Subject: Serum tube for our hospital laboratories

We supply blood-taking rooms and the laboratories behind them. We need a sterile, single-use vacuum blood collection tube for serum, 50 million a year.

It must draw 5 mL of venous blood, within a tenth, for at least 12 months after packing, stored at 4 to 25 °C. The blood should clot within 30 minutes. After ten minutes in a centrifuge at 2,200 g, the serum must stay parted from the clot while the tube is carried and sampled.

The tubes go into our existing racks for 13 x 100 tubes. The body is 100 mm long, the holes are 13.2 to 14 mm wide at a pitch of 17 mm, and every hole gets used. Nurses push the tube into a needle holder with an 18 mm bore, onto a rear needle 0.7 to 0.9 mm thick. It must stay closed when pulled off the needle, and must not drip.

Laboratory staff open and reclose tubes with gloved hands, so neither may take more than 50 N. Nothing loose may be left behind on opening, and the seal must not spray blood at the fingers as it lets go. Staff need to see the sample beside a label at least 45 mm long and 25 mm wide.

Tubes travel by the case and get dropped. An unused one should weigh no more than 9 g and must not shatter. Packed tubes are sterilised by radiation to ISO 11137, at about 25 kGy.

The maker is a medical plastics and rubber moulder. Its assembly line runs at 12,000 an hour with no handwork, and it can use only the resins and rubbers already run on its presses.

The designer's answer:

**How much air to leave in**

The draw decides the inside of the tube. Blood runs in until the air left inside is squeezed back to room pressure, so the free volume and the starting pressure meter the dose with no valve. The 100 mm body and the 13.2 mm holes limit the bore. I make the tube 12.5 mm across at the rim with a 1 mm wall, which gives a 10.5 mm mouth. Above whatever parts the serum, and below the closure, that leaves about 6.0 mL.

For 5 mL the pressure must be 101 x (1 - 5 / 6.0) = 17 kPa absolute. A draw within a tenth allows 9 to 25 kPa, which a vacuum chamber can hold.

To part serum from clot I weigh a solid float against a gel. A float must seal against a tapered bore wherever it happens to stop. A gel denser than serum and lighter than cells flows to the boundary under spin and stiffens there. I buy a 0.6 mL dose of olefin gel, which stands about 11 mm deep in the base and makes a barrier roughly 8 mm thick once it has moved up. Plastic starts clotting slowly, so the bore also gets a dried film of silica.

**A tube that spins, drops and holds a vacuum**

Glass holds vacuum best. But the tube has about 3.6 cm³ of wall, which in glass is 8 to 9 g before any closure, and it shatters. Among clear plastics, polystyrene and polycarbonate pass oxygen roughly ten times as fast as copolyester. Copolyester is tough, clear and bears the radiation, so I take it, knowing that air will still creep through.

The worst spin is a tube filled to 5.5 mL, with liquid 87 mm deep: 1,050 x 9.81 x 2,200 x 0.087 = 2.0 MPa at the base. Where the round base meets the body, the bore is 8.8 mm and the wall 1.15 mm. The hoop stress at the bore is about 2.0 x (5.55² + 4.4²) / (5.55² - 4.4²) = 9 MPa, far below copolyester's yield of about 50 MPa. The round base spreads the load into the bucket's cushion.

**Letting a needle in and a hand open it**

A bare rubber stopper would seal, but its wet end would come out beside the fingers. A screw cap could cover it, but an outside thread needs split mould halves at the neck, and the capping machine would have to turn parts inside the vacuum chamber. I choose a plain neck, a rubber plug and a plastic cap that pulls the plug out and shields it.

The plug is 11.3 mm across, so it is squeezed by 0.8 mm at the rim and 0.9 mm at the end of its straight land, where the bore has narrowed. A tapered nose finds the rounded mouth. I estimate 95 N of grip on the bore, still to be tested. With siliconised rubber at a friction of 0.3, and a third lost because a pull thins the plug, that gives 95 x 0.3 x 2/3 = 19 N to open. Before filling, outside air adds 0.084 MPa x 87 mm² = 7 N.

The needle should meet little rubber, so I core the stopper from both ends and leave a 2.5 mm diaphragm. A solid plug below the same well would give it about 10 mm to pierce.

The cap has an inner shoulder with an 11.2 mm opening. The 13.5 mm rubber head lies on it with 1.15 mm of overlap a side, so pulling the cap lifts the stopper. Pushing is different: the shoulder is under the head and would leave it behind. A closed cap top could push it, but then the head would have to be forced up through that 11.2 mm opening. Instead the stopper goes in from above, and a snap ring under a lip holds it down. The ring's 7 mm hole admits the needle.

People twist before they pull. The plug resists with 95 x 0.3 x 5.25 = 150 N mm, so sixteen splines in the cap bite 0.4 mm into the plain head. Their points let it go in at any angle.

The cap's skirt reaches 7.9 mm below the rim. The seal has let go by about 6.7 mm of lift, with 1.2 mm of skirt still round the rim to catch spray.

**Between the rack's pitch and the holder's bore**

The cap's widest place is a bead at its foot, 16.8 mm across. That is under the 17 mm pitch, so a full row fits even if leaning tubes touch. In the 18 mm holder it leaves 0.6 mm a side. With the tube held straight, the thickest needle reaches 0.6 + 0.45 = 1.05 mm from the axis, inside the diaphragm's flat middle. Ribs 0.2 mm high give gloves a grip without passing the bead.

The label is 50 x 30 mm, bought die-cut. It wraps 285 degrees and leaves a window nearly 8 mm wide. Over its upper end the tube measures 12.5 mm, so it still drops into the smallest hole.

**Fifty million a year**

At 12,000 an hour, a 48-cavity tube mould has 14 s a cycle, which suits walls near 1 mm. The tube is injection moulded on one long core, with half a degree of draft in the bore and no seam where the plug seals. The valve gate sits in a 0.2 mm dimple at the base, clear of thumb and bucket.

The cap is injection moulded in HDPE, which is soft enough for its lip to strip off the core: 0.6 / 13.2 = 4.5% stretch. The outer sleeve draws back first, so the wall is free to give. The ring is medical PP, stiffer than the cap, and injection moulded the same either way up so that no feeder has to sort it. The stopper is compression moulded in rubber and parted round its head, which keeps flash off the seal.

The closure goes together in straight pushes. The stopper is pressed into the cap from above and the ring snapped over it. The tube gets its label, then gel, then silica, sprayed below the sealing band and dried. The closure is pressed home in the vacuum chamber until the cap's shoulder lands on the rim.

**Against the brief**

- Draw of 5 mL within a tenth: met when fresh, 5.0 mL at 17 kPa.
- Twelve months: missed, by my hand sum. From 17 to 25 kPa the tube can take in 0.48 mL of air. With an oxygen permeability of about 10 mL mm per m² a day at 1 bar, the wall passes 10 x 0.0027 x 0.17 / 1.1 x 365 = 1.5 mL of oxygen a year. That is four months' life at most, since nitrogen and the leak through the rubber come on top. Starting at 9 kPa would double it and still fall short. A tighter polyester and a butyl stopper would lengthen it, and the maker would have to take on both. Instead, before release, the packed tubes must be sealed in foil bags evacuated to the tubes' own 17 kPa, so that no pressure difference drives air in, and be shown to keep their draw for twelve months. The bag has still to be designed, and tested for leaks, drops and the squeeze on the tubes; it adds a sealing step, and once opened leaves four months at most. Whether the hospitals use up a bag in that time is still to be asked; if not, the tighter materials are needed.
- Clotting in 30 minutes, and a lasting gel barrier: to be tested.
- 2,200 g: met for the tube's wall, at 9 MPa.
- Racks: met, 100 mm long, 12.5 mm in 13.2 mm holes, 16.8 mm at a 17 mm pitch.
- Holder and needle: met for fit. Resealing, and piercing at a slant, are to be tested. The needle's drag, estimated at 3 N, is far below the plug's hold.
- Opening and reclosing under 50 N: to be tested. I expect 19 N to open, 26 N if still evacuated, and about 40 N to reclose. Over 5 mL of blood, reclosing also squeezes 1.6 mL of trapped air into 1.0 mL, which adds about 60 kPa x 87 mm² = 5 N. Poorly siliconised rubber could take reclosing past the limit; if it does, the plug's 0.8 mm squeeze must come down and its seal be tested again.
- Nothing left behind, no spray: the shoulder and skirt provide for both; to be tested.
- Label and view: met, 50 x 30 mm with a window.
- Mass: met, 7.5 g.
- Drops and 25 kGy: to be tested on irradiated, aged tubes. Ordinary PP turns brittle after such a dose, so the ring needs a radiation-stabilised grade.
- Sterility to ISO 11137: not shown yet; the dose has to be substantiated from the tubes' bioburden.
- Resins and rubber that the maker already runs: copolyester, HDPE, medical PP and rubber, to be checked against the maker's list, grade by grade. 12,000 an hour with no handwork: to be tested on the line. At that rate 50 million take 4,170 of the year's 8,760 hours.

The snap is the tightest spot. Capping may load the ring with 110 N, and at the worst sizes I estimate that the 0.3 mm lip lets go at 150 N. At 110 N the ring's bending stress also comes near PP's yield, so before release the ring must grow thicker than 1.5 mm, and the cap's pocket deeper to suit. Once the capping push ends, the rubber also lifts the cap by about 0.3 mm, so the shoulder does not stay hard on the rim, and the closure is drawn at that height. The model does not yet include the evacuated foil bag.

design.py (build123d, millimetres) builds the pieces and their assembly, and ends with product, the parts list, where each made piece names the folder of its shop programs. Its other words: bodies: what moves as one, the first standing still; joins: how the copies of a body hold; joints: a tree, each at 0 in the pose drawn; holds_by: the pair that keeps a setting, or hand, or load; flexible: thin and springy; stops: copies that meet at the end of a range; order: each copy with the way it comes from, and how far; show: about six seconds of the product at work; stands: false if it is held, hung or bolted down; comes_out: pulls right out; tube: a soft hose that may be pinched shut; in_place: wound, tied or threaded where it sits; yearly: how many are made in a year; spec: the ratings, loads, sizes and flows of such a product.

FILE: design.py
"""Evacuated serum tube, 13 x 100, with separator gel and a pull-off safety closure."""

from math import radians, sqrt, tan

from build123d import *


# Tube: the 13 x 100 body of ISO 6710, for rack and bucket holes of 13.2 to 14
TUBE_LENGTH = 100
TUBE_D = 12.5
BASE_D = 11.1
TUBE_WALL = 1  # at the rim and under the gate
BORE_BASE_D = 8.8  # gives the core half a degree of draft
MOUTH_R = 0.5  # plain neck, rounded to lead the plug in
RIM_R = 0.2
DIMPLE_D = 2.5  # keeps the gate's mark off thumb and bucket
DIMPLE_DEPTH = 0.2
BASE_R = BASE_D / 2
BASE_Z = sqrt(BASE_R**2 - (DIMPLE_D / 2) ** 2)
FLOOR_Z = DIMPLE_DEPTH + TUBE_WALL
MOUTH_D = TUBE_D - 2 * TUBE_WALL

# Cap: it centres the tube in a needle holder, and clears its neighbours at the 17 pitch of 13 x 100 racks
CAP_HEIGHT = 14.2
CAP_TOP_D = 15.4
CAP_DRAFT = 1.3
CAP_EDGE_R = 0.8
BEAD_D = 16.8
BEAD_R = 0.7
BEAD_ARC = 35
BEAD_HEIGHT = 1.8
RIB_FIELDS = 4
RIBS_A_FIELD = 12
RIB_PITCH = 6
RIB_HEIGHT = 0.2
RIB_R = 0.4
TOP_BAND = 2.2
RIB_END_R = 0.3
ARCH_R = 1.3
ARCH_Z = 1.5
CAP_TURN = 5
SKIRT_BORE = 13.6
SKIRT_LEAD = 0.5
INSIDE_DRAFT = 1
SHOULDER_BORE = 11.2  # grips and centres the root of the plug
SHOULDER_HEIGHT = 0.9
POCKET_D = 13.8
LIP_BORE = 13.2
LIP_HEIGHT = 0.6
LIP_LEAD = 0.2
LIP_RAMP = 40  # from the axis, so that the lip strips off its core
INSIDE_R = 0.3
SPLINES = 16  # they bite into the stopper's plain head and carry a twist of the cap
SPLINE_BORE = 12.7
SPLINE_HEIGHT = 2.9
SPLINE_POINT = 1  # leads the head in at any angle
RAMP_HEIGHT = (POCKET_D - LIP_BORE) / 2 / tan(radians(LIP_RAMP))

# Ring: it holds the stopper down in the cap, and lets the needle through
RING_HOLE = 7
RING_THICKNESS = 1.5
RING_CHAMFER = 0.3

# Stopper: the oversize plug seals the vacuum, the diaphragm reseals behind the needle
HEAD_D = 13.5  # leaves room to bulge between the splines
HEAD_HEIGHT = 3.2
HEAD_SQUEEZE = 0.2  # between the ring and the cap's shoulder
PLUG_D = MOUTH_D + 0.8
LAND_LENGTH = 6.4
NOSE_D = 9.9
NOSE_LENGTH = 2.5
NOSE_R = 2  # blends the nose into the land
PLUG_LENGTH = LAND_LENGTH + NOSE_LENGTH
WELL_D = 6.6
WELL_DEPTH = 2
DIAPHRAGM = 2.5
DIAPHRAGM_D = 4
HOLLOW_D = 5.5
STOPPER_R = 0.5

# Label and gel
LABEL_Z = 37.5
LABEL_LENGTH = 50
LABEL_WRAP = 285
LABEL_THICKNESS = 0.1
LABEL_CORNER_R = 1
LABEL_TURN = 35  # leaves the window at the back
GEL_LEVEL = 12

# Heights in the closed tube
REST_GAP = 0.3  # the squeezed rubber lifts the cap's shoulder off the rim as the capping push ends
HEAD_Z = TUBE_LENGTH + REST_GAP + SHOULDER_HEIGHT
RING_Z = HEAD_Z + HEAD_HEIGHT - HEAD_SQUEEZE
OVERALL = RING_Z + RING_THICKNESS + LIP_HEIGHT
CAP_Z = OVERALL - CAP_HEIGHT
SKIRT_DEPTH = TUBE_LENGTH + REST_GAP - CAP_Z
SHOULDER_Z = HEAD_Z - CAP_Z
CAP_LIFT = 14


def tube_r(z):
    """Outside radius of the tube at height z."""
    return BASE_R + (TUBE_D - BASE_D) / 2 * (z - BASE_Z) / (TUBE_LENGTH - BASE_Z)


def cap_r(z):
    """Radius of the cap's cone, under the ribs, at z above its lower edge."""
    return CAP_TOP_D / 2 + tan(radians(CAP_DRAFT)) * (CAP_HEIGHT - z)


def outside_section():
    """Half section of the tube's outside."""
    with BuildSketch() as section:
        with BuildLine():
            dimple = TangentArc((0, DIMPLE_DEPTH), (DIMPLE_D / 2, 0), tangent=(1, 0))
            base = RadiusArc(dimple @ 1, (BASE_R, BASE_Z), -BASE_R)
            Polyline(base @ 1, (TUBE_D / 2, TUBE_LENGTH), (0, TUBE_LENGTH), dimple @ 0)
        make_face()
    return section.sketch


def bore_section(top):
    """Half section of the tube's bore, up to the height top."""
    r = BORE_BASE_D / 2
    top_r = r + (MOUTH_D / 2 - r) * (top - FLOOR_Z - r) / (TUBE_LENGTH - FLOOR_Z - r)
    with BuildSketch() as section:
        with BuildLine():
            base = RadiusArc((0, FLOOR_Z), (r, FLOOR_Z + r), -r)
            Polyline(base @ 1, (top_r, top), (0, top), base @ 0)
        make_face()
    return section.sketch


def corners(sketch, *points):
    """The corners of a sketch that lie nearest the given points."""
    return [sketch.vertices().sort_by_distance((*point, 0))[0] for point in points]


def make_tube():
    # The bore carries a dried film of silica, the clot activator
    with BuildPart() as tube:
        with BuildSketch(Plane.XZ) as section:
            add(outside_section())
            add(bore_section(TUBE_LENGTH), mode=Mode.SUBTRACT)
            fillet(corners(section, (MOUTH_D / 2, TUBE_LENGTH)), MOUTH_R)
            fillet(corners(section, (TUBE_D / 2, TUBE_LENGTH)), RIM_R)
        revolve(axis=Axis.Z)
    return tube.part


def make_rib():
    """One rounded grip rib on the cap's +X side, rising out of the bead."""
    length = CAP_HEIGHT - TOP_BAND - BEAD_R
    with BuildPart() as rib:
        Cylinder(RIB_R, length, align=(Align.CENTER, Align.CENTER, Align.MIN))
        fillet(rib.edges().sort_by(Axis.Z)[-1], RIB_END_R)
    return Location((cap_r(BEAD_R) + RIB_HEIGHT - RIB_R, 0, BEAD_R), (0, -CAP_DRAFT, 0)) * rib.part


def make_arch():
    """The arched pad on the cap's -Y side, as high as the ribs and curved like the wall."""
    with BuildPart() as arch:
        with BuildSketch(Plane.XZ):
            with BuildLine():
                bow = CenterArc((0, ARCH_Z), ARCH_R, 0, 180)
                Polyline(bow @ 1, (-ARCH_R, BEAD_R), (ARCH_R, BEAD_R), bow @ 0)
            make_face()
        extrude(amount=BEAD_D / 2)
        with BuildSketch(Plane.XZ):
            Polygon(*[(cap_r(z) + side * RIB_HEIGHT, z) for side, z in ((-1, 0), (1, 0), (1, CAP_HEIGHT), (-1, CAP_HEIGHT))], align=None)
        revolve(axis=Axis.Z, mode=Mode.INTERSECT)
    return arch.part


def make_spline():
    """One pointed spline on the cap's +X side, standing on the shoulder, half sunk in the pocket's wall."""
    r = (POCKET_D - SPLINE_BORE) / 2
    shank = SPLINE_HEIGHT - SPLINE_POINT
    with BuildPart() as spline:
        with BuildSketch(Plane.XZ):
            Polygon((0, 0), (r, 0), (r - shank * tan(radians(INSIDE_DRAFT)), shank), (0, SPLINE_HEIGHT), align=None)
        revolve(axis=Axis.Z)
    return Location((POCKET_D / 2, 0, SHOULDER_Z)) * spline.part


def make_cap():
    draft = tan(radians(INSIDE_DRAFT))
    lip_z = CAP_HEIGHT - LIP_HEIGHT
    root_z = lip_z - RAMP_HEIGHT
    top_edge = (CAP_TOP_D / 2, CAP_HEIGHT)
    ramp = [(LIP_BORE / 2, lip_z), (POCKET_D / 2, root_z)]
    shoulder = [(POCKET_D / 2 - draft * (root_z - SHOULDER_Z), SHOULDER_Z), (SHOULDER_BORE / 2, SHOULDER_Z)]
    skirt_top = (SKIRT_BORE / 2 - draft * SKIRT_DEPTH, SKIRT_DEPTH)
    rib, arch, spline = make_rib(), make_arch(), make_spline()
    with BuildPart() as cap:
        with BuildSketch(Plane.XZ) as section:
            with BuildLine():
                under = TangentArc((BEAD_D / 2 - BEAD_R, 0), (BEAD_D / 2, BEAD_R), tangent=(1, 0))
                over = JernArc(under @ 1, (0, 1), BEAD_R, BEAD_ARC)
                flare = Line(over @ 1, (cap_r(BEAD_HEIGHT), BEAD_HEIGHT))
                Polyline(
                    flare @ 1,
                    top_edge,
                    (LIP_BORE / 2 + LIP_LEAD, CAP_HEIGHT),  # lip: the ring snaps under it
                    (LIP_BORE / 2, CAP_HEIGHT - LIP_LEAD),
                    *ramp,
                    *shoulder,  # its top lifts the stopper's head, its underside lands on the tube's rim
                    (SHOULDER_BORE / 2, SKIRT_DEPTH),
                    skirt_top,  # skirt: shields the rim as the plug comes out
                    (SKIRT_BORE / 2, SKIRT_LEAD),
                    (SKIRT_BORE / 2 + SKIRT_LEAD, 0),
                    under @ 0,
                )
            make_face()
            fillet(corners(section, top_edge), CAP_EDGE_R)
            fillet(corners(section, *ramp, *shoulder, skirt_top), INSIDE_R)
        revolve(axis=Axis.Z)

        # Fields of grip ribs with plain flats between them
        span = (RIBS_A_FIELD - 1) * RIB_PITCH
        first = (360 / RIB_FIELDS - span) / 2
        with PolarLocations(0, RIB_FIELDS):
            with PolarLocations(0, RIBS_A_FIELD, first, span, endpoint=True):
                add(rib)

        # Arched pad at the foot of the front flat, above the gate
        add(arch)

        with PolarLocations(0, SPLINES):
            add(spline)
    return cap.part


def make_stopper():
    """Its origin lies in the face that rests on the cap's shoulder."""
    floor_z = HEAD_HEIGHT - WELL_DEPTH
    roof_z = floor_z - DIAPHRAGM
    head = [(HEAD_D / 2, 0), (HEAD_D / 2, HEAD_HEIGHT)]
    well = [(WELL_D / 2, HEAD_HEIGHT), (DIAPHRAGM_D / 2, floor_z)]
    hollow = [(DIAPHRAGM_D / 2, roof_z), (HOLLOW_D / 2, -PLUG_LENGTH)]
    nose, land, root = (NOSE_D / 2, -PLUG_LENGTH), (PLUG_D / 2, -LAND_LENGTH), (PLUG_D / 2, 0)
    with BuildPart() as stopper:
        with BuildSketch(Plane.XZ) as section:
            Polygon(*hollow, nose, land, root, *head, *well, (0, floor_z), (0, roof_z), align=None)
            fillet(corners(section, *head, *well, *hollow, nose), STOPPER_R)
            fillet(corners(section, root), INSIDE_R)
            fillet(corners(section, land), NOSE_R)
        revolve(axis=Axis.Z)
    return stopper.part


def make_ring():
    """The same either way up: one ramp of its rim leads it in, the other seats under the cap's lip."""
    rim = [(POCKET_D / 2, RAMP_HEIGHT), (POCKET_D / 2, RING_THICKNESS - RAMP_HEIGHT)]
    hole = [(RING_HOLE / 2, RING_THICKNESS), (RING_HOLE / 2, 0)]
    with BuildPart() as ring:
        with BuildSketch(Plane.XZ) as section:
            Polygon((LIP_BORE / 2, 0), *rim, (LIP_BORE / 2, RING_THICKNESS), *hole, align=None)
            fillet(corners(section, *rim), INSIDE_R)
            chamfer(corners(section, *hole), RING_CHAMFER)  # lead-in for the needle
        revolve(axis=Axis.Z)
    return ring.part


def make_label():
    """Wrapped on the tube's taper, its middle toward -Y and its lower edge at z = 0."""
    low, high = tube_r(LABEL_Z), tube_r(LABEL_Z + LABEL_LENGTH)
    with BuildPart() as label:
        with BuildSketch(Plane.XZ.rotated((0, 0, -90 - LABEL_WRAP / 2))):
            Polygon((low, 0), (low + LABEL_THICKNESS, 0), (high + LABEL_THICKNESS, LABEL_LENGTH), (high, LABEL_LENGTH), align=None)
        revolve(axis=Axis.Z, revolution_arc=LABEL_WRAP)
        fillet(label.edges().sort_by(SortBy.LENGTH)[:4], LABEL_CORNER_R)
    return label.part


def make_gel():
    with BuildPart() as gel:
        with BuildSketch(Plane.XZ):
            add(bore_section(GEL_LEVEL))
        revolve(axis=Axis.Z)
    return gel.part


if __name__ == "__main__":
    assembly = Compound(children=[
        Location((0, 0, 0)) * make_tube(),  # Tube-1
        Location((0, 0, 0)) * make_gel(),  # Gel-1
        Location((0, 0, LABEL_Z), (0, 0, LABEL_TURN)) * make_label(),  # Label-1
        Location((0, 0, CAP_Z), (0, 0, CAP_TURN)) * make_cap(),  # Cap-1
        Location((0, 0, HEAD_Z)) * make_stopper(),  # Stopper-1
        Location((0, 0, RING_Z)) * make_ring(),  # Ring-1
    ])

UP = [0, 0, 1]
CAP_GRIP = [cap_r(CAP_HEIGHT / 2), 0, CAP_Z + CAP_HEIGHT / 2]
TUBE_GRIP = [tube_r(LABEL_Z - 10), 0, LABEL_Z - 10]
PLUG_IN_BORE = ["Stopper-1", "Tube-1"]
PLUG_GRIP = 95  # N on the bore; a pull thins the plug and lowers it by a third, a push swells the plug and raises it
PLUG_FRICTION = 0.3  # siliconised
TWIST = round(PLUG_GRIP * PLUG_FRICTION * MOUTH_D / 2)

product = {
    "name": "Evacuated serum tube with separator gel, 13 x 100, 5 mL draw",
    "yearly": 50_000_000,
    "pieces": {
        "Tube": {"folder": "tube", "material": "copolyester", "finish": "clear"},
        "Cap": {"folder": "cap", "material": "HDPE", "finish": "#f7cc6d plastic"},
        "Stopper": {"folder": "stopper", "material": "rubber", "finish": "dark grey rubber"},
        "Ring": {"folder": "ring", "material": "PP medical", "finish": "#e8bc3c plastic"},
        "Label": {"bought": "self-adhesive paper label 50 x 30, die-cut on the roll", "material": "card", "finish": "#e0eeef paint", "flexible": True, "grams": 0.12},
        "Gel": {"bought": "serum separator gel, olefin resin, 0.6 mL dose", "material": "resin", "finish": "#dfe0da plastic", "grams": 0.65},
    },
    "bodies": {"tube": ["Tube-1", "Gel-1", "Label-1"], "closure": ["Cap-1", "Stopper-1", "Ring-1"]},
    "joins": [
        ["Label-1", "Tube-1", "glue"],
        ["Gel-1", "Tube-1", "rests"],
        ["Stopper-1", "Cap-1", "press"],  # in the shoulder's bore and on the splines; shut in between shoulder and ring
        ["Ring-1", "Cap-1", "snap"],
    ],
    "joints": [
        {"name": "cap", "type": "turn-slide", "on": "tube", "moves": "closure", "at": [0, 0, TUBE_LENGTH], "axis": UP,
         "range": [-REST_GAP, CAP_LIFT], "comes_out": True, "holds_by": PLUG_IN_BORE},
    ],
    "stops": [{"joint": "cap.slide", "at": -REST_GAP, "between": ["Cap-1", "Tube-1"]}],
    "order": [
        {"group": "closure", "steps": [
            {"put": ["Cap-1"]},
            {"put": ["Stopper-1"], "from": UP, "travel": 15},  # pressed straight in, at any angle
            {"put": ["Ring-1"], "from": UP, "travel": 5},
        ]},
        {"put": ["Tube-1"]},
        {"put": ["Label-1"], "in_place": "wound"},  # wiped on, less than one turn
        {"put": ["Gel-1"], "in_place": "poured"},  # then the silica is sprayed into the bore, below the seal, and dried
        {"put": ["@closure"], "from": UP, "travel": CAP_LIFT},  # in a vacuum chamber: 17 kPa absolute in the sealed 6.0 mL draws 5 mL
    ],
    "show": [
        {"move": {"cap.turn": 30}, "seconds": 1},
        {"move": {"cap.slide": CAP_LIFT}, "seconds": 2},
        {"move": {"cap.turn": 0}, "seconds": 1},
        {"move": {"cap.slide": 0}, "seconds": 2},
    ],
    "stands": False,
    "spec": {
        "size": [BEAD_D, BEAD_D, OVERALL], "grams": 7.5, "mates": [["Tube-1", "13x100"]],
        "wetted": ["Tube-1", "Stopper-1", "Gel-1"], "meets": ["water", "blood"], "range_c": [4, 25], "rcf": 2200,
        "acts": [
            {"act": "tube from hole", "mate": "13x100 hole", "from": 0, "to": 50, "grip": "Cap-1", "at": CAP_GRIP,
             "by": ["weight"], "curve": [[0, 0], [1, 0.1], [50, 0.1]], "source": "worked"},
            {"act": "push onto the needle", "mate": "needle holder", "from": 0, "to": 18, "grip": "Tube-1", "at": [0, 0, 0],
             "by": ["needle through the diaphragm", "needle's rubber sleeve"],
             "curve": [[0, 0], [3, 4], [5, 9], [6, 5], [17, 7], [18, 15]], "source": "usual values, estimated"},
            {"act": "pull off the needle", "mate": "needle holder", "from": 18, "to": 0, "grip": "Tube-1", "at": TUBE_GRIP,
             "by": ["needle's drag in the diaphragm"], "curve": [[18, 0], [17, 2], [6, 3], [3, 0.1], [0, 0.1]], "source": "usual values, estimated"},
            {"act": "invert to mix", "mate": "hand", "from": 0, "to": 180, "grip": "Tube-1", "at": TUBE_GRIP,
             "by": ["weight"], "curve": [[0, 0], [90, 3.5], [180, 0]], "source": "worked"},
            {"act": "set into the centrifuge", "mate": "13x100 hole", "from": 70, "to": 0, "grip": "Cap-1", "at": CAP_GRIP,
             "by": ["weight"], "curve": [[70, -0.1], [1, -0.1], [0, 1]], "source": "worked"},
            # The cap's curves are for a filled tube; while it is evacuated, the air holds it on with 7 N more
            {"act": "twist the cap free", "joint": "cap.turn", "from": 0, "to": 30, "grip": "Cap-1", "at": CAP_GRIP, "hold": "Tube-1",
             "by": [PLUG_IN_BORE], "curve": [[0, 0], [5, TWIST], [30, TWIST]], "source": "worked"},
            {"act": "pull the push cap off", "joint": "cap.slide", "from": 0, "to": CAP_LIFT, "grip": "Cap-1", "at": CAP_GRIP, "hold": "Tube-1",
             "by": [PLUG_IN_BORE], "curve": [[0, 0], [0.7, 20], [2.7, 15], [5.2, 8], [6.7, 0], [CAP_LIFT, 0]], "source": "worked"},
            {"act": "push cap on", "joint": "cap.slide", "from": CAP_LIFT, "to": -REST_GAP, "grip": "Cap-1", "at": CAP_GRIP, "hold": "Tube-1",
             "by": [PLUG_IN_BORE], "curve": [[CAP_LIFT, 0], [6.7, 0], [5.2, 14], [2.7, 21], [-0.1, 34], [-REST_GAP, 40]], "source": "worked"},
        ],
    },
}
